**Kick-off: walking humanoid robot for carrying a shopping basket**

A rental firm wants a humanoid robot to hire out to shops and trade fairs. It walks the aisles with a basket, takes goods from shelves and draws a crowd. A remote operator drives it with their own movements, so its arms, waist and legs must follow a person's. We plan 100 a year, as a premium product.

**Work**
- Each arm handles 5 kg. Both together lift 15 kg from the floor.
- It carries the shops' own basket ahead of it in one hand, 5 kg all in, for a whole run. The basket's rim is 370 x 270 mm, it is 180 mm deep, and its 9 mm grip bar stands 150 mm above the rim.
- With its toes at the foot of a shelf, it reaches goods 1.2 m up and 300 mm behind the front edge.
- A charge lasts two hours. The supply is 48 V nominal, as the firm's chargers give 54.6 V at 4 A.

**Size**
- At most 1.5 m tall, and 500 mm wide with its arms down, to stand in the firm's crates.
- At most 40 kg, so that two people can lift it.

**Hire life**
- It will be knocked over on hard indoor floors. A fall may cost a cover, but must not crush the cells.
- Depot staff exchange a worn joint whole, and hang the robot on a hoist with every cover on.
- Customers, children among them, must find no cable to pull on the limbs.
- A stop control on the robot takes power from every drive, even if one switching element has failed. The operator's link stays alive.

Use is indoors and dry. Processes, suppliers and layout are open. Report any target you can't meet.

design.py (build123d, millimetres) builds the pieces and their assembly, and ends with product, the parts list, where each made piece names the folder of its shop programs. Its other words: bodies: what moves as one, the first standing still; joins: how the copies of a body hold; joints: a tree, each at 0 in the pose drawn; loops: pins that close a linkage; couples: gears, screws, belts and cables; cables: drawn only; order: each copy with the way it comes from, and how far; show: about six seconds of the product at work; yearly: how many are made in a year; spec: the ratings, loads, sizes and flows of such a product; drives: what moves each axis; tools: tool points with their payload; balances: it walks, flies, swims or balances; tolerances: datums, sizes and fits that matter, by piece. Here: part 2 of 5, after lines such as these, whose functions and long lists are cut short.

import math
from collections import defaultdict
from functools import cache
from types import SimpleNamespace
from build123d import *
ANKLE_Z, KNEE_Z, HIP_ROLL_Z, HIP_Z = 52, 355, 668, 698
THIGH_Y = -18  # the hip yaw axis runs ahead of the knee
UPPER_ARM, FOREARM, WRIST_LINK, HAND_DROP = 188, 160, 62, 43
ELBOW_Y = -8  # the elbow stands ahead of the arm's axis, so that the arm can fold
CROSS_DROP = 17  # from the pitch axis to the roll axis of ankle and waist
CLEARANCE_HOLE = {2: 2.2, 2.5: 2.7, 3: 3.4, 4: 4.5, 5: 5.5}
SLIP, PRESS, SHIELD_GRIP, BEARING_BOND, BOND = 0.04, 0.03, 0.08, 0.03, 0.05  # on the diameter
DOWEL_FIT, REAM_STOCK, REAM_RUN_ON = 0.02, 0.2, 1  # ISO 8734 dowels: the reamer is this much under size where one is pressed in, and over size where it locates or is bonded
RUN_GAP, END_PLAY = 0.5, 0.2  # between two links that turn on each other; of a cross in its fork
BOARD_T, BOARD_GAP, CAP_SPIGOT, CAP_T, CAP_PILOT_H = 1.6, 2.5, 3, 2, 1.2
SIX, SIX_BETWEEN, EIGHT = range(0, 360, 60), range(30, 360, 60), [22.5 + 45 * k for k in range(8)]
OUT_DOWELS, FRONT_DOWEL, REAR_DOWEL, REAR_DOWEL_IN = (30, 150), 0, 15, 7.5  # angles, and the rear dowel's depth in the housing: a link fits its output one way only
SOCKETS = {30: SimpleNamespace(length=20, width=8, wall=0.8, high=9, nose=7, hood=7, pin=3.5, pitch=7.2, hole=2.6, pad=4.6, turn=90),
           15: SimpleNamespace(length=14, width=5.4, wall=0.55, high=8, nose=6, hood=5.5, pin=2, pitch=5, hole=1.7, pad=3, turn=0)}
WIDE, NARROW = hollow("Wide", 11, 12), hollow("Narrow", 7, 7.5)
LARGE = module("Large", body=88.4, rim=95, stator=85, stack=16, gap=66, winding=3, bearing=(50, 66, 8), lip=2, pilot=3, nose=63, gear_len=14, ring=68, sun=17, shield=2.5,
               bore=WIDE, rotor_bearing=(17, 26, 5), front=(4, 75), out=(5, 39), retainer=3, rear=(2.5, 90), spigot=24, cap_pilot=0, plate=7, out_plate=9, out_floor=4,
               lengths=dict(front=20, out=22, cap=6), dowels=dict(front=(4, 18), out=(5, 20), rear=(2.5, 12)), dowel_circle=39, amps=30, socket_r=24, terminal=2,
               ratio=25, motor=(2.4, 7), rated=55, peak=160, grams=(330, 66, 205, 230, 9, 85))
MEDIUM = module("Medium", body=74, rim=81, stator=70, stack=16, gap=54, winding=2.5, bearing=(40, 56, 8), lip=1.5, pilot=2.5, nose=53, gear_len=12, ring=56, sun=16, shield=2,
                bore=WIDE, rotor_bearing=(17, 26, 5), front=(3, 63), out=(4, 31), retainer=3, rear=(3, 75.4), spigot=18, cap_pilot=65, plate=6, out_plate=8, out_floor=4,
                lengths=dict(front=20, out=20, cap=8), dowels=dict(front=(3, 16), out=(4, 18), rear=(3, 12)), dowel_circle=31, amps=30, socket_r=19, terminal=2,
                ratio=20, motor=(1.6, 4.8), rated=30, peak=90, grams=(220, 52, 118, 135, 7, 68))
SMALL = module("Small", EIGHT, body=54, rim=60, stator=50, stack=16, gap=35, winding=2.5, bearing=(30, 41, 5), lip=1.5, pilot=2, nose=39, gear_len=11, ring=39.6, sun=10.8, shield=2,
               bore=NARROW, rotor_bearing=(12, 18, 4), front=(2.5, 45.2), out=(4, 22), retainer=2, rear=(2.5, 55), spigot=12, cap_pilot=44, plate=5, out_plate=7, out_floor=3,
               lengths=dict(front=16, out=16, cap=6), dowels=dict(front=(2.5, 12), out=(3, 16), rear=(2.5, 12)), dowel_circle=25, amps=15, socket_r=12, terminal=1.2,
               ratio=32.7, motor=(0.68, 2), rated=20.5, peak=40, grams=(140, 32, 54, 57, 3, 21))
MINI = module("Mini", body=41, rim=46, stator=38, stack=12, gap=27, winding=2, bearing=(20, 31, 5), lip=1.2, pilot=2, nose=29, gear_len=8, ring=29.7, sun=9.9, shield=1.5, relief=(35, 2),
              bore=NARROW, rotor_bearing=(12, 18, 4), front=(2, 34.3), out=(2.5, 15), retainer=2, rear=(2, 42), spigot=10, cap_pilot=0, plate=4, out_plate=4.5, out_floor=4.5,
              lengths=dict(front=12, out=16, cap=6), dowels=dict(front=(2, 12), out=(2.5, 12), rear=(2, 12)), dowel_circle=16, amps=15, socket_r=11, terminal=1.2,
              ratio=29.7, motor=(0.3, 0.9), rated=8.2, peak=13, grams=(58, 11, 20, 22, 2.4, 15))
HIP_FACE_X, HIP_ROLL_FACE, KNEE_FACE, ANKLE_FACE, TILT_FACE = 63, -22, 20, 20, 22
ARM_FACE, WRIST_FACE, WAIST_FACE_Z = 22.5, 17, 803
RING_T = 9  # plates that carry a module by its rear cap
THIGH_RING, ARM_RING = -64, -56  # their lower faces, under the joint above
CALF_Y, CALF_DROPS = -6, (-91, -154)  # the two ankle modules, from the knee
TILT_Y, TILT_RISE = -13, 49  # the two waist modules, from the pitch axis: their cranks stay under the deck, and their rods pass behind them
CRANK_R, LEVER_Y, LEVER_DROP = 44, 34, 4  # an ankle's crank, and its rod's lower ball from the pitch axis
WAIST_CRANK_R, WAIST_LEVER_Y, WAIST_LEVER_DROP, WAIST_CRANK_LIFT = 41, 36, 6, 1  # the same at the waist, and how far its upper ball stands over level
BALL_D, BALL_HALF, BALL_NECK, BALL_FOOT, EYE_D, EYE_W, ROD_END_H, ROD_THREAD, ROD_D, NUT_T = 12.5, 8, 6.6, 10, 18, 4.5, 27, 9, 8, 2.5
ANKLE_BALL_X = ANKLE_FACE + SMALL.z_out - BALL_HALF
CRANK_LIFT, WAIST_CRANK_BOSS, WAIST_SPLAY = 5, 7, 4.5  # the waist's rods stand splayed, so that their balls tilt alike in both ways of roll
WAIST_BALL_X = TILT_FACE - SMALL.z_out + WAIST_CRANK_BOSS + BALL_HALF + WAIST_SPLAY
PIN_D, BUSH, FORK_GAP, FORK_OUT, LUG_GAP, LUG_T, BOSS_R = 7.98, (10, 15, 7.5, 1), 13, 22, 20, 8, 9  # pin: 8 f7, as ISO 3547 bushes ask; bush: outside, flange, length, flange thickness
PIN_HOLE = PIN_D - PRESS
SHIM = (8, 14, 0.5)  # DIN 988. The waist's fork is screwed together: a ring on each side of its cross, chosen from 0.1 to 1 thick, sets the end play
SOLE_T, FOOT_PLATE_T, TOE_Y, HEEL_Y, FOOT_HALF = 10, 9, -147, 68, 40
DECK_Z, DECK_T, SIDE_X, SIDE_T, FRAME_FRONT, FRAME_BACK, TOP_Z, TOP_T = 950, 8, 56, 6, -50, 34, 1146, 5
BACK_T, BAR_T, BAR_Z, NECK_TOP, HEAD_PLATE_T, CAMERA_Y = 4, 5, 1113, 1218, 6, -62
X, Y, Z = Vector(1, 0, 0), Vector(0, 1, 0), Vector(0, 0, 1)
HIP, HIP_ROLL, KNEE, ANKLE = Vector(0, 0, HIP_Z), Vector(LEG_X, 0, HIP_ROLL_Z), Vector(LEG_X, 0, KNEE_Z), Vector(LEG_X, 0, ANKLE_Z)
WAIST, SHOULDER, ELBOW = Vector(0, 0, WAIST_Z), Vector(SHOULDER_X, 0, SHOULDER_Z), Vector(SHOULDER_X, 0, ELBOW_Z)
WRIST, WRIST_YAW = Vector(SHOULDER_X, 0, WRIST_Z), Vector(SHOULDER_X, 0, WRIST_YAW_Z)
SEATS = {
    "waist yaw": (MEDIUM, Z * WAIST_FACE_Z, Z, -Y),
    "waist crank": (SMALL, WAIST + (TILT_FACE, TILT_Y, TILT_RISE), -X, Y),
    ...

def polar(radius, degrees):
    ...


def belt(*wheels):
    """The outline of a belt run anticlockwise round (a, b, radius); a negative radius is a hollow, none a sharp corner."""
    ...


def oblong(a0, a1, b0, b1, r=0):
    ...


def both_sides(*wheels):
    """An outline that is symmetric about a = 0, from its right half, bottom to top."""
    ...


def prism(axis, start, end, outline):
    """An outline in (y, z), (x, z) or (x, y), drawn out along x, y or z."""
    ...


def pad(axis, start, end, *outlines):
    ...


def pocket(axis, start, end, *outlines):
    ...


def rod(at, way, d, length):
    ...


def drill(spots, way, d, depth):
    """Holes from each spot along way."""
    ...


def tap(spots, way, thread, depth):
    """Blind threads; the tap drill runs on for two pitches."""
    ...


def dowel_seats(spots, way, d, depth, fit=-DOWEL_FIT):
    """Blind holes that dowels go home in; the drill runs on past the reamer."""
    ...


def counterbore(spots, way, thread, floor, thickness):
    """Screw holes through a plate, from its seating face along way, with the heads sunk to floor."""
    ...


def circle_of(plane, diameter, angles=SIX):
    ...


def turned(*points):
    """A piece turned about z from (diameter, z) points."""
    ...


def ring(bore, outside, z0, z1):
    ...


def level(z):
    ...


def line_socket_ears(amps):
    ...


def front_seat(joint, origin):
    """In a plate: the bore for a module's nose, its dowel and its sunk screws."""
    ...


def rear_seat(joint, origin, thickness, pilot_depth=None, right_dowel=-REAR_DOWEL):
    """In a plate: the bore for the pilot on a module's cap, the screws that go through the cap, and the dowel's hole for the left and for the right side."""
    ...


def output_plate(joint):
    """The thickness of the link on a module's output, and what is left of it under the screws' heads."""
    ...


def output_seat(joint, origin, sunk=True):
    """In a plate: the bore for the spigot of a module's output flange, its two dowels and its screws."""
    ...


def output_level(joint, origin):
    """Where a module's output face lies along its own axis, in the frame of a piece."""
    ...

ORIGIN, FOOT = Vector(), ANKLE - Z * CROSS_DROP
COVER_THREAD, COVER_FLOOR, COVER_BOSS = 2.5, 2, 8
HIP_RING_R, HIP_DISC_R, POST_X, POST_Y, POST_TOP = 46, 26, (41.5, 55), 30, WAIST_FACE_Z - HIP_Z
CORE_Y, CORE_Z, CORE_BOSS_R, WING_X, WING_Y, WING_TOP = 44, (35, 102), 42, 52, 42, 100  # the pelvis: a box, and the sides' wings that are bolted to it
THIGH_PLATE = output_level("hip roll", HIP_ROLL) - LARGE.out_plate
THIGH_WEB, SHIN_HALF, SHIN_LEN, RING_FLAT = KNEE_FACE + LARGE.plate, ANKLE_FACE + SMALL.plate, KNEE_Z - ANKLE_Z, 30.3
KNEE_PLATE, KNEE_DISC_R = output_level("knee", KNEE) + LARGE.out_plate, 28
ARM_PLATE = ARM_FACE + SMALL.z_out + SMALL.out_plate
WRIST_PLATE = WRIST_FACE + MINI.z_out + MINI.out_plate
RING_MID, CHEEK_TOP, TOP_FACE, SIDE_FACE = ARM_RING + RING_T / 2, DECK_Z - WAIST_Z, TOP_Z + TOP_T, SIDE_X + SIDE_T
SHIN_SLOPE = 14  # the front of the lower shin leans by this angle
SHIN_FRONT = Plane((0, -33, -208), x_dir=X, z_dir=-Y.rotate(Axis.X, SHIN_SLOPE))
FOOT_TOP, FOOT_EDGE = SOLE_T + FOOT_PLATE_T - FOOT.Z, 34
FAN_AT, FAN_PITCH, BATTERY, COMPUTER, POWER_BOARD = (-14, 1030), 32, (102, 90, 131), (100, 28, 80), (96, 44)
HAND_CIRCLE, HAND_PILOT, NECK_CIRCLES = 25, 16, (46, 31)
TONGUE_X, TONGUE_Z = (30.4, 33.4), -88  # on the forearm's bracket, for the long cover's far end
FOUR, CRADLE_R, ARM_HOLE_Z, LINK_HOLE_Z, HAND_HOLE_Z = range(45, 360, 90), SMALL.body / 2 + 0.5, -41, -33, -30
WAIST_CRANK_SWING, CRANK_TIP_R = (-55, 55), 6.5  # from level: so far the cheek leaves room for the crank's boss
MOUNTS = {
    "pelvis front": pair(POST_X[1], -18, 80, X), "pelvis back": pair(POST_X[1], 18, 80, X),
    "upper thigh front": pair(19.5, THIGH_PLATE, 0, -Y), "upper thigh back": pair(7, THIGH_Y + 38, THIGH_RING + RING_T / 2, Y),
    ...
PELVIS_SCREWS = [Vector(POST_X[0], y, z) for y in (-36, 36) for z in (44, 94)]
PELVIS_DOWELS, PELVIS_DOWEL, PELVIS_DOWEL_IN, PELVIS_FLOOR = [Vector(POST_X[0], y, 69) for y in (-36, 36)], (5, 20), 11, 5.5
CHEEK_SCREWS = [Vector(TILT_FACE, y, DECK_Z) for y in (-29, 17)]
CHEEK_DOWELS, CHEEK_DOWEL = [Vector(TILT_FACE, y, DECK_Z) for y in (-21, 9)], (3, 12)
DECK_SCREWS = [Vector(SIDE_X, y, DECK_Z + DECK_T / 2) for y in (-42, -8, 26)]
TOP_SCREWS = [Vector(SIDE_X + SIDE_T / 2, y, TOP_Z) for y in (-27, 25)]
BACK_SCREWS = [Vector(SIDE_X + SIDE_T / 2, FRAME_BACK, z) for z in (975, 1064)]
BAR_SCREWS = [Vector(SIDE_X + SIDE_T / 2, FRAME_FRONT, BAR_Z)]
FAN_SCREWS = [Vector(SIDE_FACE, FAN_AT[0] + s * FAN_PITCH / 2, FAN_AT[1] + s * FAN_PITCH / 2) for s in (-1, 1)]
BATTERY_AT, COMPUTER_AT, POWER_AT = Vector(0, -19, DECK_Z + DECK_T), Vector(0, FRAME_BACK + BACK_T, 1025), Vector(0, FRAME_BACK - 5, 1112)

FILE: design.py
BATTERY_SCREWS, EAR_T, RUNNER_H = [Vector(SIDE_X + SIDE_T / 2, FRAME_FRONT, z) for z in (978, 1070)], 3, 1
GUARD_T, GUARD_MIDDLE_T, GUARD_GAP, GUARD_FLOOR = 2.5, 6, 2.5, 4
RESISTOR_AT, RESISTOR, RESISTOR_HOLES, RESISTOR_FOOT, RESISTOR_LIFT = Vector(0, FRAME_BACK + BACK_T, 915), (104, 8, 40), [X * x for x in (-57, 57)], 2, 8
RESISTOR_FUSE = 10  # A
HOIST_AT, HOIST_PAD, HOIST_THREAD, TOP_FLOOR = Vector(82, -12, 1157), (16, 30), 8, 2  # for two M8 eye bolts, DIN 580, which go in from outside
CLIP_SCREWS, CLIP_LOOP, CLIP_T = [Vector(SIDE_FACE, -44, z) for z in (992, 1055)], Vector(6, -11, 0), 1
STOP_AT, SWITCH_AT, CHARGE_AT, PANEL_T, LIGHT_AT = Vector(0, 68, 1088), Vector(-22, 84, 1138), Vector(22, 79, 1138), 2.5, Vector(0, CAMERA_Y + 4, NECK_TOP)
COMPUTER_SCREWS = [COMPUTER_AT + (x, 0, z) for x in (-43, 43) for z in (-29, 29)]
PAD_SIDE, PAD_AT = 25, Vector(-2, 0, 1115)
POWER_HOLES = [(x, y) for x in (-44, 44) for y in (-18, 18)]
POWER_PLUGS = {"battery": (0, -15.5), "left leg": (29, -16), "right leg": (29, -6), "waist": (-30, -17), "left arm": (43.5, -5), "right arm": (-43.5, -5), "resistor": (43.5, 7.5), "thermal switch": (11, 10.5),
               "computer": (33, 17.5), "bus": (28, 9.5), "left fan": (23, 17.5), "right fan": (-4.5, 17.5), "stop": (13, 17.5), "light": (3, 17.5)}
IMU_AT = Vector(0, CORE_Y, 88)
# The pelvis's leads part outside its box, under the covers: the mouth of each line socket, whose plug comes from the side.
COUPLINGS = {name: Plane((x, way * (CORE_Y + SOCKETS[LARGE.amps].width / 2), 66), x_dir=Y * way, z_dir=X * -math.copysign(1, x))
             for name, x, way in (("waist yaw", 24, -1), ("right leg", -24, -1), ("left leg", 24, 1))}
COUPLING_SCREWS = [(mouth.from_local_coords(at), mouth.x_dir) for mouth in COUPLINGS.values() for at in line_socket_ears(LARGE.amps)]
IMU_SCREWS = [IMU_AT + X * x for x in (-12, 12)]
CAMERA, CAMERA_BASE, CAMERA_TILT = (60, 20, 16), 40, 25  # it looks down, so that it sees the hands and the floor ahead of the feet
CAMERA_SEAT = Plane((0, CAMERA_Y - 5.5, 1238), x_dir=X, z_dir=-Y.rotate(Axis.X, CAMERA_TILT))
CAMERA_HOLES = [Vector(x, 0, 0) for x in (-15, 15)]


def flipped(spots):
    return [*spots, *(Vector(-p.X, p.Y, p.Z) for p in spots)]


def cover_threads(*covers, depth=5, shift=ORIGIN, left_only=False):
    for at, way in (mount for cover in covers for mount in MOUNTS[cover]):
        if at.X > 0 or not left_only:
            tap([at - shift], -way, COVER_THREAD, depth)


def make_pelvis_side():
    """Both sides are one piece, turned round."""
    outer = HIP_FACE_X + LARGE.plate
    with BuildPart() as side:
        pad("x", POST_X[0], outer, belt((0, 0, HIP_RING_R), (24, 41, 7), (0, 20, 35), (-24, 41, 7)))
        pad("x", POST_X[0], WING_X, oblong(-WING_Y, WING_Y, CORE_Z[0], WING_TOP, 6))
        pad("x", *POST_X, oblong(-POST_Y, POST_Y, CORE_Z[0], WING_TOP))
        pocket("x", POST_X[0], HIP_FACE_X, belt((0, 0, LARGE.body / 2 + 1)), oblong(-50, 50, -50, CORE_Z[0]))
        pocket("x", *POST_X, oblong(-12, 12, 62, 90, 6.5))
        front_seat("hip pitch", HIP)
        counterbore(PELVIS_SCREWS, X, 5, PELVIS_FLOOR, WING_X - POST_X[0])
        drill(PELVIS_DOWELS, X, PELVIS_DOWEL[0] + DOWEL_FIT, WING_X - POST_X[0])
        cover_threads("pelvis front", "pelvis back", left_only=True)
    return side.part


def make_pelvis_top():
    """A box round the waist's module. Its front and back walls tie the two sides together, just over the hip modules."""
    bottom, roof, wide = *CORE_Z, POST_X[0]
    with BuildPart() as top:
        pad("z", bottom, roof, oblong(-wide, wide, -CORE_Y, CORE_Y, 2))
        pad("z", roof, POST_TOP + MEDIUM.plate, belt((0, 0, CORE_BOSS_R)))
        pocket("z", bottom, roof - 6, belt((0, 0, MEDIUM.rim / 2 + 0.5)), oblong(-50, 50, -24, 24))
        pocket("z", bottom, POST_TOP, belt((0, 0, MEDIUM.body / 2 + 1)))
        pocket("x", -wide, wide, belt((0, 0, LARGE.rim / 2 + 0.7)))
        front_seat("waist yaw", HIP)
        for side, way in (("left", -X), ("right", X)):
            tap([flip(side, at) for at in PELVIS_SCREWS], way, 5, 12)
            dowel_seats([flip(side, at) for at in PELVIS_DOWELS], way, PELVIS_DOWEL[0], PELVIS_DOWEL_IN)
        drill(IMU_SCREWS, -Y, COVER_THREAD, 6)
        for at, out in COUPLING_SCREWS:
            drill([at], -out, COVER_THREAD, 12)
    return top.part


def cross_lugs(floor, axis_z, post_half, ball_y=LEVER_Y, ball_drop=LEVER_DROP):
    """On foot or waist base: two lugs for the roll pin; the rear one carries the rods' balls."""
    ball_z = axis_z + CROSS_DROP - ball_drop
    pad("y", -LUG_GAP - LUG_T, -LUG_GAP, belt((-BOSS_R, floor), (BOSS_R, floor), (0, axis_z, BOSS_R)))
    pad("y", LUG_GAP, ball_y + 6, oblong(-post_half, post_half, floor, ball_z + 6))
    drill([(0, -LUG_GAP - LUG_T, axis_z)], Y, PIN_HOLE, LUG_GAP + LUG_T + ball_y + 6)


def make_waist_base():
    face, lever = output_level("waist yaw", WAIST), WAIST_BALL_X - BALL_HALF
    with BuildPart() as base:
        pad("z", face, face + MEDIUM.out_plate, both_sides((0, 0, 30), (lever, WAIST_LEVER_Y - 6), (lever, WAIST_LEVER_Y + 6)))
        pad("z", face, 6 - WAIST_LEVER_DROP, both_sides((12, LUG_GAP), (15.5, WAIST_LEVER_Y - 9.5, -3.5), (lever, WAIST_LEVER_Y - 6), (lever, WAIST_LEVER_Y + 6)))
        cross_lugs(face + MEDIUM.out_plate, -CROSS_DROP, 12, WAIST_LEVER_Y, WAIST_LEVER_DROP)
        for s in (1, -1):
            tap([(s * lever, WAIST_LEVER_Y, -WAIST_LEVER_DROP)], -X * s, 5, 9)
        output_seat("waist yaw", WAIST)
    return base.part


def make_joint_cross():
    wide, long, shoulder = FORK_GAP - BUSH[3] - END_PLAY / 2, LUG_GAP - BUSH[3] - END_PLAY / 2, BOSS_R - CROSS_DROP
    with BuildPart() as cross:
        pad("x", -wide, wide, both_sides((long, -CROSS_DROP - BOSS_R), (long, shoulder), (BOSS_R + 3.5, shoulder + 3.5, -3.5), (0, 0, BOSS_R)))
        add(prism("y", -long, long, both_sides((0, -CROSS_DROP, BOSS_R), (wide, shoulder), (wide, BOSS_R))), mode=Mode.INTERSECT)
        drill([(-wide, 0, 0)], X, BUSH[0], 2 * wide)
        drill([(0, -long, -CROSS_DROP)], Y, BUSH[0], 2 * long)
    return cross.part


def make_crank(arm=CRANK_R, boss=0):
    """About its module's output face, with the arm along x."""
    with BuildPart() as crank:
        pad("z", 0, SMALL.out_plate, belt((0, 0, 17), (arm, 0, CRANK_TIP_R)))
        drill([ORIGIN], Z, SMALL.spigot + SLIP, SMALL.out_plate)
        counterbore(circle_of(Plane.XY, SMALL.out[1]), Z, SMALL.out[0], SMALL.out_floor, SMALL.out_plate)
        drill(circle_of(Plane.XY, SMALL.dowel_circle, OUT_DOWELS), Z, SMALL.dowels["out"][0] + DOWEL_FIT, SMALL.out_plate)
        if boss:
            pad("z", -boss, 0, belt((arm, 0, CRANK_TIP_R)))
        drill([(arm, 0, -boss)], Z, 5, SMALL.out_plate + boss)  # M5
    return crank.part


def make_waist_crank():
    return make_crank(WAIST_CRANK_R, WAIST_CRANK_BOSS)


def make_waist_cheek():
    """The two hollows in its rear edge take the crank's boss, when the chest pitches and rolls fully at once."""
    inner, rail, fork, room = TILT_FACE - SMALL.plate, CHEEK_TOP - 11.5, FORK_GAP + SHIM[2], CRANK_TIP_R + RUN_GAP
    eye, barrel = (0, 0, 11), (TILT_Y, TILT_RISE, SMALL.body / 2)
    low, high = (Vector(TILT_Y, TILT_RISE) + polar(WAIST_CRANK_R, angle) for angle in WAIST_CRANK_SWING)
    with BuildPart() as cheek:
        pad("x", inner, TILT_FACE, belt(eye, (low.X, low.Y, -room), barrel, (high.X, rail - room, -room), (30, rail), (30, CHEEK_TOP), (-42, CHEEK_TOP), (-42, rail), barrel))
        pad("x", fork, inner, belt(eye))
        pad("x", TILT_FACE, TILT_FACE + 5, oblong(-42, 30, rail, CHEEK_TOP))
        front_seat("waist crank", WAIST)
        drill([(fork, 0, 0)], X, PIN_HOLE, FORK_OUT - fork)
        tap([p - WAIST for p in CHEEK_SCREWS], -Z, 4, 7.5)
        dowel_seats([p - WAIST for p in CHEEK_DOWELS], -Z, CHEEK_DOWEL[0], CHEEK_DOWEL[1] / 2)
        cover_threads("belly front", "belly back", shift=WAIST, left_only=True)
    return cheek.part


def make_torso_deck():
    with BuildPart() as deck:
        pad("z", DECK_Z, DECK_Z + DECK_T, oblong(-SIDE_X, SIDE_X, FRAME_FRONT, FRAME_BACK))
        pocket("z", DECK_Z, DECK_Z + DECK_T, oblong(-13, 13, -38, 26, 5), *(oblong(x - 7, x + 7, -28, 12, 5) for x in (-37, 37)))
        counterbore(flipped(CHEEK_SCREWS), Z, 4, DECK_T - 5, DECK_T)
        drill(flipped(CHEEK_DOWELS), Z, CHEEK_DOWEL[0] + DOWEL_FIT, DECK_T)  # they line up the two bores of the pitch pin
        tap(DECK_SCREWS, -X, 4, 8)
        tap(flipped(DECK_SCREWS)[3:], X, 4, 8)
        drill([at for at, _ in MOUNTS["breastplate feet"]], Z, COVER_THREAD, DECK_T)
    return deck.part


def make_torso_side():
    """Flat and alike on both faces, so that it serves left and right."""
    with BuildPart() as side:
        pad("x", SIDE_X, SIDE_FACE, belt((FRAME_FRONT, DECK_Z), (FRAME_BACK, DECK_Z), (FRAME_BACK + 7, 1072, -7), (FRAME_BACK, 1087, 6), (FRAME_BACK, 1123, 6), (FRAME_BACK - 2, TOP_Z),
                                         (-36, TOP_Z), (FRAME_FRONT, 1122)))
        pocket("x", SIDE_X, SIDE_FACE, belt((*FAN_AT, 19)), oblong(-36, -12, 1054, 1062, 3.5))
        rear_seat("shoulder pitch", ORIGIN, SIDE_T)
        drill(DECK_SCREWS, X, CLEARANCE_HOLE[4], SIDE_T)
        drill(FAN_SCREWS + CLIP_SCREWS, -X, 3, SIDE_T)  # M3
        drill([at for at, _ in MOUNTS["flank"]], -X, COVER_THREAD, SIDE_T)
        tap(TOP_SCREWS, -Z, 3, 7)
        tap(BACK_SCREWS, -Y, 3, 6)
        tap(BAR_SCREWS + BATTERY_SCREWS, Y, 3, 6)
    return side.part


def hoist_pads(room=0):
    (w, d), (x, y, _) = HOIST_PAD, HOIST_AT
    return [belt(*((s * x, y + k * (d - w) / 2, w / 2 + room) for k in (-1, 1))) for s in (1, -1)]


def make_torso_top():
    """Its two pads stand in the slots of the shoulders, so that the robot is hoisted with its covers on."""
    (w, d), (x, y, _) = HOIST_PAD, HOIST_AT
    with BuildPart() as top:
        pad("z", TOP_Z, TOP_FACE, both_sides((58, -26, 7), (x, y - (d - w) / 2, w / 2 + 1), (x, y + (d - w) / 2, w / 2 + 1), (58, 24, 7)))
        pad("z", TOP_FACE, HOIST_AT.Z, *hoist_pads())
        pocket("z", TOP_Z, TOP_FACE, belt((0, 0, 10)))  # cables
        drill(flipped([HOIST_AT]), -Z, HOIST_THREAD, HOIST_AT.Z - TOP_Z)
        counterbore(flipped(TOP_SCREWS), Z, 3, TOP_FLOOR, TOP_T)
        drill(circle_of(level(TOP_Z), NECK_CIRCLES[0], FOUR), Z, 3, TOP_T)  # M3
        drill([at for at, _ in MOUNTS["neck"]], -Z, COVER_THREAD, TOP_T)
    return top.part


def make_chest_bar():
    with BuildPart() as bar:
        pad("y", FRAME_FRONT - BAR_T, FRAME_FRONT, oblong(-85, 85, BAR_Z - 6, BAR_Z + 6, 4))
        drill(flipped(BAR_SCREWS), -Y, CLEARANCE_HOLE[3], BAR_T)
        drill([at for at, _ in MOUNTS["breastplate"]], Y, COVER_THREAD, BAR_T)
    return bar.part


def make_battery_guard():
    """It stands on the battery's ears, and takes a fall on the chest past the cells into the torso's sides."""
    ears, face = flipped([at - Y * EAR_T for at in BATTERY_SCREWS]), BATTERY_AT.Y - BATTERY[1] / 2 - GUARD_GAP
    low, high = BATTERY_SCREWS
    rail = belt((low.X, low.Z, 4.5), (low.X + 5.7, low.Z + 7, -3.2), (high.X + 5.7, high.Z - 7, -3.2), (high.X, high.Z, 4.5))  # slimmer between the screws, past the cable clips
    with BuildPart() as guard:
        pad("y", face - GUARD_T, face, both_sides((40, low.Z - 13, 5), (low.X, low.Z, 5), (high.X, high.Z, 5), (46, high.Z + 14, 5)))
        pocket("y", face - GUARD_T, face - GUARD_T + 1, *(belt((x, low.Z, 9)) for x in (-low.X, low.X)))  # where the breastplate closes in
        pad("y", face - GUARD_MIDDLE_T, face - GUARD_T, both_sides((36, low.Z + 12, 5), (36, high.Z + 8, 5)))
        pad("y", face, ears[0].Y, rail, rail.mirror(Plane.YZ))
        counterbore(ears, -Y, 3, GUARD_FLOOR, ears[0].Y - face + GUARD_T)
    return guard.part


def power_screws():
    return [Vector(x, FRAME_BACK, POWER_AT.Z + z) for x, z in POWER_HOLES]


def make_back_plate():
    """Cables pass beside its narrow top. Its two legs carry the brake resistor in the belly, away from the battery."""
    x, z, narrow = RESISTOR_HOLES[1].X, RESISTOR_AT.Z, POWER_BOARD[0] / 2 + 0.5
    with BuildPart() as plate:
        pad("y", FRAME_BACK, FRAME_BACK + BACK_T, both_sides((x - 12, 962, -6), (x, z, 6), (72, 974, -6), (80, 1062, 6), (narrow + 6, 1076, -6), (narrow - 4, 1131, 4)))
        pocket("y", FRAME_BACK, FRAME_BACK + BACK_T, oblong(-32, 32, 985, 1062, 8), oblong(-30, 30, 1072, 1102, 8))
        drill(flipped(BACK_SCREWS) + [p - Y * BACK_T for p in COMPUTER_SCREWS], Y, CLEARANCE_HOLE[3], BACK_T)
        drill(power_screws() + [RESISTOR_AT + at - Y * BACK_T for at in RESISTOR_HOLES], Y, 3, BACK_T)  # M3
        drill([at for at, _ in MOUNTS["back"]], -Y, COVER_THREAD, BACK_T)
    return plate.part


NECK_WAIST = (24, NECK_TOP - 7)


def neck_profile():
    return [(20, TOP_FACE), (54, TOP_FACE), (54, TOP_FACE + 4), (NECK_WAIST[0], TOP_FACE + 4), NECK_WAIST, (38, NECK_WAIST[1]), (38, NECK_TOP), (20, NECK_TOP)]


def make_neck_post():
    with BuildPart() as post:
        turned(*neck_profile())
        drill(circle_of(level(TOP_FACE), NECK_CIRCLES[0], FOUR), Z, CLEARANCE_HOLE[3], 4)
        tap(circle_of(level(NECK_TOP), NECK_CIRCLES[1], FOUR), -Z, 3, 5)
    return post.part


def make_head_frame():
    top, front, back = NECK_TOP + HEAD_PLATE_T + 2, CAMERA_Y, CAMERA_Y + HEAD_PLATE_T
    on_seat = lambda up, behind=0: tuple(CAMERA_SEAT.from_local_coords((0, up, -behind)))[1:]
    foot = lambda y, behind: on_seat((on_seat(0, behind)[0] - y) / math.sin(math.radians(CAMERA_TILT)), behind)  # where a slanted face meets an upright one
    with BuildPart() as frame:
        pad("x", -22, 22, belt((back, NECK_TOP), foot(back, HEAD_PLATE_T), (*on_seat(6, HEAD_PLATE_T + 3.2), -3.2), (back, 1254.5), (back, 1268), (front, 1268), (front - 3.2, 1257.2, -3.2),
                               on_seat(CAMERA[1] / 2), foot(front, 0), (front, NECK_TOP)))
        add(prism("y", front - 10, back, both_sides((22, NECK_TOP), (16, 1262, 6))), mode=Mode.INTERSECT)
        pad("z", NECK_TOP, top, both_sides((22, front), (18, 26, 4)))
        pocket("z", NECK_TOP, top, belt((0, 0, 10)), oblong(-14, 14, -48, -22, 6.5))
        counterbore(circle_of(level(NECK_TOP), NECK_CIRCLES[1], FOUR), Z, 3, 4, top - NECK_TOP)
        drill([CAMERA_SEAT.from_local_coords(at) for at in CAMERA_HOLES], -CAMERA_SEAT.z_dir, CLEARANCE_HOLE[3], HEAD_PLATE_T)
        pocket("y", front - 10, back, oblong(-8, 8, 1233, 1249, 3.2))  # for a USB-C plug, 12.4 x 6.5
        drill([at for at, _ in MOUNTS["face"]], Y, CLEARANCE_HOLE[3], HEAD_PLATE_T)
        cover_threads("helmet")
    return frame.part


def make_hip_bracket():
    face, rise, front = output_level("hip pitch", HIP_ROLL), HIP_Z - HIP_ROLL_Z, HIP_ROLL_FACE - LARGE.plate
    inner = face + LARGE.out_plate
    with BuildPart() as bracket:
        pad("x", face, inner, belt((front, -6), (HIP_ROLL_FACE, -6), (0, rise, HIP_DISC_R), (front, rise + HIP_DISC_R)))
        pad("y", front, HIP_ROLL_FACE, belt((0, 0, HIP_RING_R), (inner, rise + HIP_DISC_R), (face, rise + HIP_DISC_R), (face, -6)))
        output_seat("hip pitch", HIP_ROLL)
        front_seat("hip roll", HIP_ROLL)
    return bracket.part


def make_thigh_bracket():
    top = THIGH_RING + RING_T
    with BuildPart() as bracket:
        pad("z", THIGH_RING, top, belt((0, THIGH_Y, MEDIUM.rim / 2 + 0.5)))
        pocket("z", THIGH_RING, top, oblong(-30, 30, THIGH_Y + 38, 40))
        pad("y", THIGH_PLATE, THIGH_PLATE + LARGE.out_plate, both_sides((31, top), (31, top + 3), (0, 0, HIP_DISC_R)))
        rib = oblong(4.5, 30, top - 1, -25) - oblong(26, 40, top, 0, 3.5)
        pad("y", THIGH_PLATE - 7, THIGH_PLATE, rib, rib.mirror(Plane.YZ))  # two ribs, with the cable between them
        output_seat("hip roll", HIP_ROLL)
        rear_seat("hip yaw", HIP_ROLL, RING_T, 2, REAR_DOWEL + 180)
        pocket("z", THIGH_RING, top + 1, oblong(-30.5, 30.5, THIGH_Y - 10.5, THIGH_Y + 14, 4))  # plugs
        pocket("z", THIGH_RING, top + 3.5, oblong(-4.5, 4.5, THIGH_Y - 31, THIGH_Y, 4))  # cable
        cover_threads("upper thigh back")
        drill([at for at, _ in MOUNTS["upper thigh front"]], Y, COVER_THREAD, LARGE.out_plate)
    return bracket.part


def make_thigh_frame():
    top, front, back, inner, wall = output_level("hip yaw", KNEE), THIGH_Y - 28, THIGH_Y + 28, -16, 4.5
    under = top - MEDIUM.out_plate
    with BuildPart() as frame:
        pad("x", inner, THIGH_WEB, belt((0, 0, HIP_RING_R), (back + 30, 66, -30), (back, top), (front, top)))
        pocket("x", inner, KNEE_FACE, oblong(front + wall, back - wall, 30, under, 6.5))
        pocket("x", inner, THIGH_WEB - wall, oblong(front + wall, back - wall, 54, under, 6.5))
        pocket("x", inner, KNEE_FACE, oblong(-60, 60, -60, 46))
        pocket("x", inner, -4, oblong(-60, 60, -60, 110))  # the flanges are deepest under the hip yaw module
        pad("z", under, top, belt((0, THIGH_Y, 22), (inner, front), (THIGH_WEB, front), (THIGH_WEB, back), (inner, back)))
        pocket("x", inner, THIGH_WEB, oblong(THIGH_Y - 13, THIGH_Y + 11, 108, 147, 11), oblong(THIGH_Y - 13, THIGH_Y + 11, 62, 84, 10))
        output_seat("hip yaw", KNEE, sunk=False)
        front_seat("knee", KNEE)
        drill([at for cover in ("thigh front", "thigh back") for at, _ in MOUNTS[cover]], -X, COVER_THREAD, wall)
    return frame.part

def make_shin_frame():
    upper, lower = CALF_DROPS
    knee, slope = output_level("knee", KNEE), math.tan(math.radians(SHIN_SLOPE))
    lean = lambda z: (SHIN_FRONT.origin.Y + (SHIN_FRONT.origin.Z - z) * slope, z)
    with BuildPart() as frame:
        pad("x", -SHIN_HALF, SHIN_HALF, belt((0, -SHIN_LEN, 12), (10, -188, 6), (12, lower - 12, 4), (12, upper + 12, 4), (1, -60, 5), (-36, -60, 5), lean(-176), lean(-280)))
        for s, z in ((1, upper), (-1, lower)):  # each ankle module lies in a bay from one side, and its plate is on the other
            pad("x", s * ANKLE_FACE, s * SHIN_HALF, belt((CALF_Y, z, 28)))
            pocket("x", -s * SHIN_HALF, s * ANKLE_FACE, belt((CALF_Y, z, 27.8), (40, z - 27.8), (40, z + 27.8)))
            pocket("x", -s * SHIN_HALF, -s * 14, belt((CALF_Y, z, 30.6), (40, z - 30.6), (40, z + 30.6)))
        pad("x", SHIN_HALF, KNEE_PLATE, belt((-32, -59, 6), (4, -65), (0, 0, KNEE_DISC_R)))
        pad("x", SHIN_HALF, SHIN_HALF + 8, oblong(-38, CALF_Y, upper - 13, -59) - belt((CALF_Y, upper, 25.5)))  # a gusset leads the knee's plate down the front wall, past the crank
        pocket("x", SHIN_HALF, knee, oblong(-40, 40, -55, 40))
        pocket("x", -SHIN_HALF, SHIN_HALF, belt((-16, -217, 6.5), (-2, -217, 6.5), (-2, -197, 6.5), (-20, -197, 6.5)))
        pocket("y", -45, 25, oblong(-FORK_GAP, FORK_GAP, -SHIN_LEN - 20, -232, 6.5), *(belt(*[(s * FORK_OUT, -SHIN_LEN - 15), (s * 30, -SHIN_LEN - 15), (s * 30, -190), (s * SHIN_HALF, -190), (s * FORK_OUT, -270)][::s]) for s in (1, -1)))
        output_seat("knee", KNEE)
        front_seat("upper ankle crank", KNEE)
        front_seat("lower ankle crank", KNEE)
        drill([(-FORK_OUT, 0, -SHIN_LEN)], X, PIN_HOLE, 2 * FORK_OUT)
        drill([at for at, _ in MOUNTS["knee cap"]], -X, COVER_THREAD, LARGE.out_plate)
        cover_threads("shin front", "shin back", "ankle panel", depth=4.7)
    return frame.part


def make_foot_plate():
    under, lever = FOOT_TOP - FOOT_PLATE_T, ANKLE_BALL_X - BALL_HALF
    with BuildPart() as plate:
        pad("z", under, FOOT_TOP, both_sides((0, TOE_Y + 31, 24), (FOOT_EDGE - 20, -88, 20), (FOOT_EDGE - 20, 22, 20), (0, HEEL_Y - 31, 24)))
        pocket("z", under + 3, FOOT_TOP, *(oblong(a, b, -118, -36, 6) for a, b in ((-22, -3), (3, 22))), oblong(-24, 24, -14, 14, 6))
        cross_lugs(FOOT_TOP, 0, lever)
        drill([(-lever, LEVER_Y, CROSS_DROP - LEVER_DROP)], X, 5, 2 * lever)  # M5
        cover_threads("shoe toe", "shoe heel")
    return plate.part


def make_shoulder_bracket():
    face, front, half, (thickness, _) = output_level("shoulder pitch", SHOULDER), -ARM_FACE - SMALL.plate, 22, output_plate("shoulder pitch")
    with BuildPart() as bracket:
        pad("x", face, face + thickness, belt((-ARM_FACE, -half), (0, 0, half), (-ARM_FACE, half)))
        pad("y", front, -ARM_FACE, belt((face, 7 - half), (face + 7, -half), (0, 0, 27), (face + 7, half), (face, half - 7)))
        pad("y", -ARM_FACE, 5 - ARM_FACE, oblong(face, -19, -half, half) - belt((0, 0, CRADLE_R)))  # a cradle round the module stiffens the corner
        output_seat("shoulder pitch", SHOULDER)
        front_seat("shoulder roll", SHOULDER)
        pocket("y", -9.5, half, belt((face + 6.2, 0, 3.2), (face + 10, 0, 3.2)))  # the lead passes the roll module's rim here
    return bracket.part


def arm_ring(turn):
    """The plate on the back of a module that lies along the arm, with six flats for cover screws."""
    pad("z", ARM_RING, ARM_RING + RING_T, belt(*((*polar(8, a + turn), RING_FLAT - 8 * math.cos(math.radians(30))) for a in SIX)))


def make_upper_arm_bracket():
    with BuildPart() as bracket:
        arm_ring(0)
        pad("z", ARM_RING, ARM_RING + RING_T, both_sides((17, -ARM_PLATE), (17, -20)))
        pad("y", -ARM_PLATE, SMALL.out_plate - ARM_PLATE, both_sides((17, ARM_RING + RING_T), (0, 0, 18)))
        output_seat("shoulder roll", SHOULDER)
        rear_seat("shoulder yaw", SHOULDER, RING_T)
        drill([(0, -ARM_PLATE, ARM_HOLE_Z)], Y, NARROW.bush + BOND, SMALL.out_plate)  # cable
        cover_threads("cap front", "cap back", "sleeve", depth=4.8)
    return bracket.part


def make_elbow_bracket():
    top, outer = output_level("shoulder yaw", ELBOW), ARM_FACE + SMALL.plate
    with BuildPart() as bracket:
        pad("z", top - SMALL.out_plate, top, belt((0, 0, 18), (15, -12), (outer, -12), (outer, 12), (15, 12)))
        pad("x", ARM_FACE, outer, belt((ELBOW_Y, 0, 27), (12, 44), (12, top), (-12, top), (-12, 44)))
        pad("x", 15, ARM_FACE, oblong(-12, 12, 20, top) - belt((ELBOW_Y, 0, CRADLE_R)))
        output_seat("shoulder yaw", ELBOW, sunk=False)
        front_seat("elbow", ELBOW)
        cover_threads("elbow front", "elbow back")
    return bracket.part


def make_forearm_bracket():
    with BuildPart() as bracket:
        arm_ring(30)
        pad("z", ARM_RING, ARM_RING + RING_T, belt((16, -22), (27, -18.5), (ARM_PLATE, -18.5), (ARM_PLATE, 15), (16, 22)))
        pad("x", ARM_PLATE - SMALL.out_plate, ARM_PLATE, belt((-18.5, ARM_RING + RING_T), (15, ARM_RING + RING_T), (ELBOW_Y, 0, 23)))
        pad("x", *TONGUE_X, oblong(-4, 4, TONGUE_Z - 4, ARM_RING))
        output_seat("elbow", ELBOW)
        rear_seat("wrist roll", ELBOW, RING_T)
        drill([(ARM_PLATE, 0, ARM_HOLE_Z)], -X, NARROW.bush + BOND, SMALL.out_plate)  # cable
        drill([at for at, _ in MOUNTS["forearm outer"]], -X, COVER_THREAD, SMALL.out_plate)
        cover_threads("forearm inner")
    return bracket.part


def make_wrist_bracket():
    top, outer = output_level("wrist roll", WRIST), WRIST_FACE + MINI.plate
    with BuildPart() as bracket:
        pad("z", top - SMALL.out_plate, top, belt((0, 0, 20), (14, -15), (outer, -15), (outer, 15), (14, 15)))
        pad("x", WRIST_FACE, outer, both_sides((0, 0, 20.5), (15, 24), (15, top)))
        pad("x", 14, WRIST_FACE, oblong(-15, 15, 24, top))
        output_seat("wrist roll", WRIST, sunk=False)
        front_seat("wrist pitch", WRIST)
    return bracket.part


def make_wrist_link():
    inner, front, drop = WRIST_PLATE - MINI.out_plate, -WRIST_FACE - MINI.plate, -WRIST_LINK
    with BuildPart() as link:
        pad("x", inner, WRIST_PLATE, belt((front, drop - 12), (-WRIST_FACE, drop - 12), (0, drop - 6, 8), (0, 0, 17), (front, drop + 15)))
        pad("y", front, -WRIST_FACE, belt((0, drop, 20.5), (inner, drop - 12), (WRIST_PLATE, drop - 12), (WRIST_PLATE, drop + 15), (16, drop + 17, -2)))
        output_seat("wrist pitch", WRIST)
        front_seat("wrist yaw", WRIST)
        drill([(WRIST_PLATE, 0, LINK_HOLE_Z)], -X, NARROW.bush + BOND, MINI.out_plate)  # cable
        drill([at for at, _ in MOUNTS["wrist link cap"]], -X, COVER_THREAD, MINI.out_plate)
    return link.part


def make_hand_bracket():
    """Two ribs keep small fingers off the hand's lead. A 3 mm cutter passes between them and the upright plate."""
    top, rib_end = 7 - HAND_DROP, MINI.out_plate - WRIST_PLATE + 3.1
    with BuildPart() as bracket:
        pad("z", -HAND_DROP, top, both_sides((16, -WRIST_PLATE), (0, 0, 24)))
        pad("y", -WRIST_PLATE, MINI.out_plate - WRIST_PLATE, both_sides((16, top), (0, 0, 16)))
        pad("z", top, top + 5.5, both_sides((3.2, rib_end), (0, 0.6, 3.2)) - both_sides((2, rib_end - 1), (0, 0.6, 2)))
        output_seat("wrist yaw", WRIST_YAW)
        drill([Z * -HAND_DROP], Z, HAND_PILOT + SLIP, 5.5)
        pocket("z", -HAND_DROP, top, belt((0, -2, 2), (0, 0.6, 2)))  # the lead goes down to the hand here
        counterbore(circle_of(level(-HAND_DROP), HAND_CIRCLE), Z, 3, 4, 7)
        drill([(0, -WRIST_PLATE, HAND_HOLE_Z)], Y, NARROW.bush + BOND, MINI.out_plate)  # cable
        drill([at for at, _ in MOUNTS["hand link cap"]], Y, COVER_THREAD, MINI.out_plate)
    return bracket.part


# ================================================================ push rods, pins and bought units
def crank_radius(joint):
    return WAIST_CRANK_R if joint == "waist crank" else CRANK_R


def rod_length(joint):
    """Between the balls. With the joint straight a crank is lifted, as it has further to go down."""
    if joint == "waist crank":
        return round(math.hypot(TILT_RISE + WAIST_CRANK_LIFT + WAIST_LEVER_DROP, TILT_Y + WAIST_CRANK_R - WAIST_LEVER_Y))
    return round(math.hypot(SEATS[joint][1].Z - ANKLE_Z + CRANK_LIFT + LEVER_DROP, CALF_Y + CRANK_R - LEVER_Y))


ROD_SET = ROD_END_H - ROD_THREAD  # from a ball's centre to the rod's end


def make_push_rod(joint):
    length = rod_length(joint) - 2 * ROD_SET
    with BuildPart() as push_rod:
        turned((0, 0), (ROD_D, 0), (ROD_D, length), (0, length))
        tap([ORIGIN], Z, 5, ROD_THREAD + 1.5)
        tap([Z * length], -Z, 5, ROD_THREAD + 1.5)
    return push_rod.part


def make_rod_eye():
    """The ball's centre is the origin, its bore runs along x, and the stud points down."""
    with BuildPart() as eye:
        add(rod(X * -EYE_W / 2, X, EYE_D, EYE_W))
        turned((0, -EYE_D / 2 + 1.5), (EYE_W - 0.2, -EYE_D / 2 + 1.5), (EYE_W - 0.2, -EYE_D / 2 - 2), (5, -EYE_D / 2 - 3), (5, -ROD_END_H), (0, -ROD_END_H))
        Sphere(BALL_D / 2 + 0.04, rotation=(0, 90, 0), mode=Mode.SUBTRACT)
    return eye.part


def make_rod_ball():
    """Its two necks flare to wide feet, on which the screw holds it against the rod's push."""
    with BuildPart() as ball:
        Sphere(BALL_D / 2, rotation=(0, 90, 0))
        add(rod(X * -BALL_HALF, X, BALL_NECK, 2 * BALL_HALF))
        for way in (X, -X):
            add([Solid.make_cone(BALL_NECK / 2, BALL_FOOT / 2, 1.4, Plane(way * (BALL_HALF - 2), z_dir=way)), rod(way * (BALL_HALF - 0.6), way, BALL_FOOT, 0.6)])
        drill([X * -BALL_HALF], X, 5, 2 * BALL_HALF)
    return ball.part


def make_lock_nut():
    """ISO 4035 M5."""
    with BuildPart() as nut:
        with BuildSketch():
            RegularPolygon(4, 6, major_radius=False)
            Circle(2.5, mode=Mode.SUBTRACT)
        extrude(amount=NUT_T)
    return nut.part


def make_pin(length):
    with BuildPart() as pin:
        turned((0, 0), (PIN_D - 1, 0), (PIN_D, 1), (PIN_D, length - 1), (PIN_D - 1, length), (0, length))
    return pin.part


def make_bush():
    """The flange stands on z = 0."""
    outside, flange, length, thick = BUSH
    with BuildPart() as bush:
        turned((PIN_D + SLIP, thick), (flange, thick), (flange, 0), (outside + PRESS, 0), (outside + PRESS, thick - length + 0.4), (outside - 0.6, thick - length), (PIN_D + SLIP, thick - length))
    return bush.part


def make_shim():
    bore, outside, thick = SHIM
    with BuildPart() as shim:
        ring(bore + SLIP, outside, 0, thick)
    return shim.part


def make_battery():
    """It slides in from the front on two runners, until its four ears meet the torso's sides."""
    (w, d, h), top, ears = BATTERY, BATTERY[2] + RUNNER_H, [at - BATTERY_AT for at in flipped(BATTERY_SCREWS)]
    with BuildPart() as battery:
        pad("z", RUNNER_H, top, oblong(-w / 2, w / 2, -d / 2, d / 2, 6))
        pad("z", 0, RUNNER_H, *(oblong(x - 2, x + 2, -30, 38) for x in (-48, 48)))
        pad("z", top, top + 8, oblong(-18, 18, -19, -7, 2))  # socket
        pocket("z", top + 3, top + 8, oblong(-16, 16, -17, -9, 2))
        pad("y", ears[0].Y - EAR_T, ears[0].Y, *(oblong(*sorted((0.8 * x, x + math.copysign(3.5, x))), z - 6, z + 6, 3) for x, _, z in ears))
        drill(ears, -Y, CLEARANCE_HOLE[3], EAR_T)
    return battery.part


def make_computer():
    w, d, h = COMPUTER
    with BuildPart() as computer:
        pad("y", 0, d, oblong(-w / 2, w / 2, -h / 2, h / 2, 5))
        pocket("y", d - 10, d, *(oblong(-w / 2, w / 2, z - 2, z + 2) for z in range(-30, 31, 6)))  # fins
        drill([p - COMPUTER_AT for p in COMPUTER_SCREWS], Y, 3, 7)
    return computer.part


def make_fan():
    """Frame and hub, drawn as one and without the blades."""
    with BuildPart() as fan:
        pad("z", 0, 10, oblong(-20, 20, -20, 20, 3))
        drill([ORIGIN], Z, 38, 10)
        add(rod(ORIGIN, Z, 20, 9))
        pad("z", 0, 2, oblong(-19.5, 19.5, -1.2, 1.2), oblong(-1.2, 1.2, -19.5, 19.5))
        drill([(x, y, 0) for x in (-FAN_PITCH / 2, FAN_PITCH / 2) for y in (-FAN_PITCH / 2, FAN_PITCH / 2)], Z, CLEARANCE_HOLE[3], 10)
    return fan.part


def make_power_board():
    w, h = POWER_BOARD
    with BuildPart() as board:
        pad("z", 0, BOARD_T, oblong(-w / 2, w / 2, -h / 2, h / 2))
        drill([(x, y, 0) for x, y in POWER_HOLES], Z, 3.2, BOARD_T)
    return board.part


def make_thermal_pad():
    """Soft, and squeezed from 6 to the spacers' height: it leads the heat of the power board's MOSFETs into the back plate."""
    with BuildPart() as sheet:
        pad("y", POWER_AT.Y, FRAME_BACK, oblong(-PAD_SIDE / 2, PAD_SIDE / 2, -PAD_SIDE / 2, PAD_SIDE / 2))
    return sheet.part


def make_spacer(length):
    with BuildPart() as spacer:
        ring(3.2, 6, 0, length)
    return spacer.part


def make_imu():
    with BuildPart() as imu:
        pad("y", 0, COVER_FLOOR, oblong(-15, 15, -7, 7, 2))
        pad("y", 0, 9, oblong(-9, 9, -7, 7, 2))
        drill([p - IMU_AT for p in IMU_SCREWS], Y, CLEARANCE_HOLE[COVER_THREAD], COVER_FLOOR)
    return imu.part


def make_brake_resistor():
    """Its two feet lie on y = 0."""
    long, thick, wide = RESISTOR
    with BuildPart() as resistor:
        pad("x", -long / 2, long / 2, oblong(0, thick, -wide / 2, wide / 2, 1))
        pad("y", 0, RESISTOR_FOOT, oblong(-long / 2 - 10, long / 2 + 10, -8, 8, 2))
        drill(RESISTOR_HOLES, Y, CLEARANCE_HOLE[3], RESISTOR_FOOT)
    return resistor.part


def make_stop_button():
    """Its collar lies on z = 0. Head, body and contacts are drawn as one."""
    with BuildPart() as button:
        turned((0, -34), (10, -34), (10, -28), (14, -28), (14, -9.5), (16, -9.5), (16, 0), (20, 0), (20, 5), (13, 5), (13, 13), (30, 13), (30, 20), (26, 25), (16, 27), (0, 27))
    return button.part


def make_power_switch():
    """Its head lies on z = 0. Button and body are drawn as one."""
    with BuildPart() as switch:
        turned((0, -33), (10, -33), (10, -26), (14, -26), (14, -15), (16, -15), (16, 0), (18, 0), (18, 2), (12, 2), (12, 2.3), (0, 2.3))
    return switch.part


def make_charge_socket():
    """GX16; the panel's back lies on z = 0."""
    with BuildPart() as socket:
        turned((0, -12), (10, -12), (10, -7.5), (16, -7.5), (16, -2.5), (19, -2.5), (19, 0), (16, 0), (16, 11.5), (13.2, 11.5), (13.2, 1), (0, 1))
        add([rod(at, Z, 2, 9.5) for at in circle_of(Plane.XY, 7.6, (30, 150, 270))])
    return socket.part


def make_panel_nut():
    with BuildPart() as nut:
        with BuildSketch():
            RegularPolygon(9, 6, major_radius=False)
            Circle(8, mode=Mode.SUBTRACT)
        extrude(amount=3)
    return nut.part


def make_cable_clip(d):
    """About its screw, which runs along x."""
    with BuildPart() as clip:
        pad("z", -4, 4, belt((CLIP_LOOP.X, CLIP_LOOP.Y, d / 2 + CLIP_T), (2 * CLIP_T, -5), (0, -5)), oblong(0, 2 * CLIP_T, -5, 4))
        drill([CLIP_LOOP - Z * 4], Z, d, 8)
        drill([ORIGIN], X, CLEARANCE_HOLE[3], 2 * CLIP_T)
    return clip.part


def make_insert():
    with BuildPart() as insert:
        ring(3, 4, -4, 0)
    return insert.part


def make_light():
    with BuildPart() as light:
        pad("z", -34, 0, oblong(-6, 6, -4, 4, 1.5))
        drill([(0, -4, z) for z in (-29, -21, -13)], Y, 4, 0.8)  # lenses
    return light.part


def make_camera():
    """Its back lies on z = 0."""
    wide, high, deep = CAMERA
    with BuildPart() as camera:
        pad("z", 0, deep, oblong(-wide / 2, wide / 2, -high / 2, high / 2, 8))
        drill([(s * CAMERA_BASE / 2, 0, deep) for s in (-1, 1)], -Z, 10, 1)  # lenses
        pocket("z", 0, 6.2, oblong(-4.2, 4.2, -1.3, 1.3, 1.2))  # USB-C
        drill(CAMERA_HOLES, Z, 3, 6)
    return camera.part


# ================================================================ the skin
# Rows: (z, x0, x1, y0, y1, fullness in front, fullness behind[
WALL, SEAM, COVER_GAP, FAR = 2, 0.3, 1, 200  # the gap is between a cover and what moves past it

HEAD_ROWS = ((1161, -14, 14, -76, -50, 2.2, 2.2), (1169, -25, 25, -82, -24, 2, 2.2), (1186, -38, 38, -87, 12, 1.9, 2.2), (1206, -49, 49, -93, 34, 1.9, 2.3),
             (1232, -57, 57, -98, 47, 2, 2.4), (1258, -60, 60, -99, 53, 2.1, 2.4), (1290, -57, 57, -96, 56, 2.2, 2.4), (1315, -50, 50, -82, 57, 2.2, 2.3),
             (1333, -38, 38, -56, 57, 2.2, 2.2), (1345, -22, 22, -18, 53, 2, 2), (1351, -8, 8, 18, 44, 2, 2))
BROW_ROWS = ((1237, -60, 60, -101, 50, 2.1, 2.4), (1247, -62, 62, -104, 52, 2.2, 2.4), (1256, -62, 62, -113, 56, 2.3, 2.4), (1268, -61, 61, -100.5, 55, 2.2, 2.4))
NECK_ROWS = ((TOP_FACE, -50, 50, -48, 46, 2.2, 2.4), (1157, -50, 50, -48, 46, 2.2, 2.4), (1167, -37, 37, -39, 39, 2.1, 2.2), (1181, -32, 32, -36, 34, 2, 2.1), (1214, -32, 32, -36, 33, 2, 2.1))
TORSO_ROWS = ((847, -76, 76, -55, 58, 3.4, 3.4), (878, -90, 90, -63, 64, 3.4, 3.4), (922, -101, 101, -70, 70, 3.3, 3.4), (980, -107, 107, -77, 76, 3.1, 3.5),
              (1040, -112, 112, -82, 79, 3, 3.6), (1078, -117, 117, -82, 79, 3.2, 3.8), (1115, -118, 118, -76, 76, 3.6, 4), (1138, -117, 117, -65, 70, 3.8, 4),
              (1150, -106, 106, -55, 62, 3.6, 3.8), (1157, -70, 70, -42, 52, 3, 3))
COLLAR_ROWS = ((1108, -50, 50, 40, 72, 3, 3), (1138, -66, 66, 24, 88, 3, 3), (1158, -68, 68, 26, 90, 3, 2.6), (1166, -60, 60, 36, 84, 3, 2.4))
# about the hip pitch axis
PELVIS_ROWS = ((-53, -45, 45, -12, 12, 4.5, 4.5), (-46, -51, 51, -29, 29, 4.5, 4.5), (-28, -55, 55, -48, 47, 4.5, 4.5), (0, -58, 58, -58, 56, 4.4, 4.4),
               (45, -62, 62, -63, 58, 4, 4), (80, -62, 62, -62, 57, 4, 4), (99, -62, 62, -60, 56, 4, 4), (POST_TOP - SEAM, -60, 60, -58, 54, 4, 4))
# about the hip roll axis
UPPER_THIGH_ROWS = ((-123.5, -43, 43, -62, 26, 2.2, 2.2), (-72, -44, 44, -64, 27, 2.3, 2.3), (-45, -44, 44, -64, 25, 2.5, 2.4), (-20, -42, 42, -62, 10, 2.8, 2.6), (5, -40, 40, -61, 0, 3, 3),
                    (24, -34, 34, -59, -6, 3, 3), (37, -22, 22, -53, -10, 2.8, 2.8), (43, -8, 8, -42, -19, 2.4, 2.4))
# about the knee
THIGH_ROWS = ((10, -37, 37, -49, 38, 6, 3.4), (55, -38, 38, -58, 29, 4.6, 3.2), (110, -40, 40, -61, 28, 3, 2.8), (160, -43, 43, -63, 27, 2.5, 2.5), (188.5, -43, 43, -62, 26, 2.3, 2.3))
SHIN_ROWS = ((-258, -28, 28, -26, 24, 3.6, 3), (-215, -32, 32, -39, 42, 3.6, 4.4), (-172, -40.5, 40.5, -49, 51, 3.6, 5.6), (-140, -43, 43, -50, 54, 3.3, 5.4), (-95, -45, 45, -52, 53, 3, 4.4),
             (-60, -45, 45, -57, 44, 2.7, 3), (-25, -40, 40, -62, 30, 2.5, 2.8), (8, -32, 32, -60, 16, 2.5, 2.8))
# along y, about the ankle's roll axis: (y, x0, x1, z0, z1, fullness below, fullness above, z of the widest line)
SHOE_ROWS = ((TOE_Y + 1, -15, 15, -38, -16, 3, 2.6, -27), (-139, -27, 27, -41, -8, 3, 2.8, -27), (-118, -36, 36, -44, -2, 3, 3, -27), (-80, -40, 40, -46, 5, 3, 3.3, -27),
             (-40, -40, 40, -46, 16, 3, 4.4, -27), (10, -40, 40, -46, 22, 3, 4.8, -27), (42, -38, 38, -46, 21, 3, 4.8, -27), (60, -29, 29, -44, 13, 3, 3.6, -27), (HEEL_Y - 1, -15, 15, -40, 2, 3, 3, -27))
# about the shoulder
ARM_ROWS = ((-110, -32.6, 32.6, -32.6, 32.6, 2, 2), (-80, -34, 34, -35, 35, 2.1, 2.1), (-52, -36, 36, -43, 39, 2.5, 2.5), (-20, -36, 36, -47, 46, 3.2, 3.2), (5, -35, 35, -48, 48, 3.4, 3.4),
            (22, -29, 29, -46, 47, 3.6, 3.6), (32, -18, 18, -42, 45, 3.6, 3.6), (36, -7, 7, -36, 42, 3.4, 3.4))
# about the elbow's height, on the arm's axis; the wrist's rows are about the wrist
ELBOW_ROWS = ((8, -30, 27, -22, 20, 3, 3), (36, -30, 27, -20, 26, 3, 3), (56, -31, 28, -24, 30, 2.7, 2.7), (69, -32, 32, -31, 32, 2.2, 2.2), (77, -32.6, 32.6, -32.6, 32.6, 2, 2))
FOREARM_ROWS = ((-110.5, -30, 30, -30, 30, 2, 2), (-98, -32, 35, -32, 32, 2.1, 2.1), (-70, -34, 41, -34, 34, 2.5, 2.5), (-48, -34, 44, -35, 35, 3, 3), (-20, -20, 44, -37, 28, 3.6, 3.6),
                (2, -8, 44, -39, 23, 3.8, 3.8), (18, -4, 44, -34, 18, 3.8, 3.8), (27, 4, 42, -25, 9, 3.6, 3.6), (31, 14, 38, -15, -1, 3, 3))
WRIST_ROWS = ((4, -22, 36, -21, 21, 3, 3), (26, -23, 36, -23, 23, 3, 3), (48.6, -24, 36, -24, 24, 3, 3))
# about the hand's flange
PALM_ROWS = ((-118, -13, 13, -41, 41, 3.6, 3.6), (-100, -16, 18, -41, 41, 3.4, 3.4), (-65, -19, 22, -37, 37, 3, 3), (-38, -21, 22, -29, 28, 2.5, 2.5), (-20, -20, 20, -21, 21, 2, 2))
HIP_CONE = ((-53, -46, 46, -16, 76, 2, 2), (-42, -43, 43, -15, 69, 2, 2), (-5, -26, 34, -16, 44, 2, 2))  # along x
HIP_BARREL, KNEE_BARREL, ELBOW_BARREL, SHOULDER_BARREL, WRIST_BARREL, KNEE_CAP_R = 50.5, 51.5, 33, 33.5, 26, 45

# Outlines that part the covers: (y, z) for the helmet's seam, (x, z) for the others.
SEAM_FRONT, SEAM_BACK = ((-14, 1208), (-42, 1219), (-44, 1305), (7, 1343), (7, 1356)), ((16, 1356), (16, 1343), (-32, 1300), (-31, 1226), (-14, 1215))  # upright over the crown
VISOR, BROW, LIGHT, VISOR_BACK = ((0, 1207), (44, 1224), (55, 1239), (55, 1240)), ((64, 1240), (64, 1256), (50, 1266)), ((3.5, 1168), (4, 1202)), -52
BREAST, FLANK = ((53, 953), (92, 1036), (108, 1056), (125, 1062), (125, 1170)), ((56.5, 952), (74, 947), (108, 1012), (125, 1018), (125, 1058.5), (110, 1053), (95, 1034))
BELLY, BACK_EDGE, TORSO_SPLIT = ((125, 840), (125, 1017.4), (108.4, 1011.5), (74.3, 946.3), (54, 952.4)), ((60, 975), (125, 1018)), -4
THIGH_FACET, CAP_FACET, THIGH_BAND = ((-63.3, -36), (-52.5, 37)), -46.6, (178, 1.6, 0.8)  # the flats on the fronts of hip and shoulder; the thigh's groove: height, width, depth
THIGH_DISC_R, CAP_DISC_R, DISC_H, BELLY_BAND = 25, 16, 0.8, (931, 2, 0.7)  # the round faces on those flats; the groove across the belly
CHEST_FACET, PELVIS_FACET, PELVIS_PANEL = ((-68.3, 1131), (-52, 1152)), ((-62.5, 56), (-52.5, 108)), ((27, 62, 3), (42, 112, 3))  # under the neck; the sunk panel over the crotch
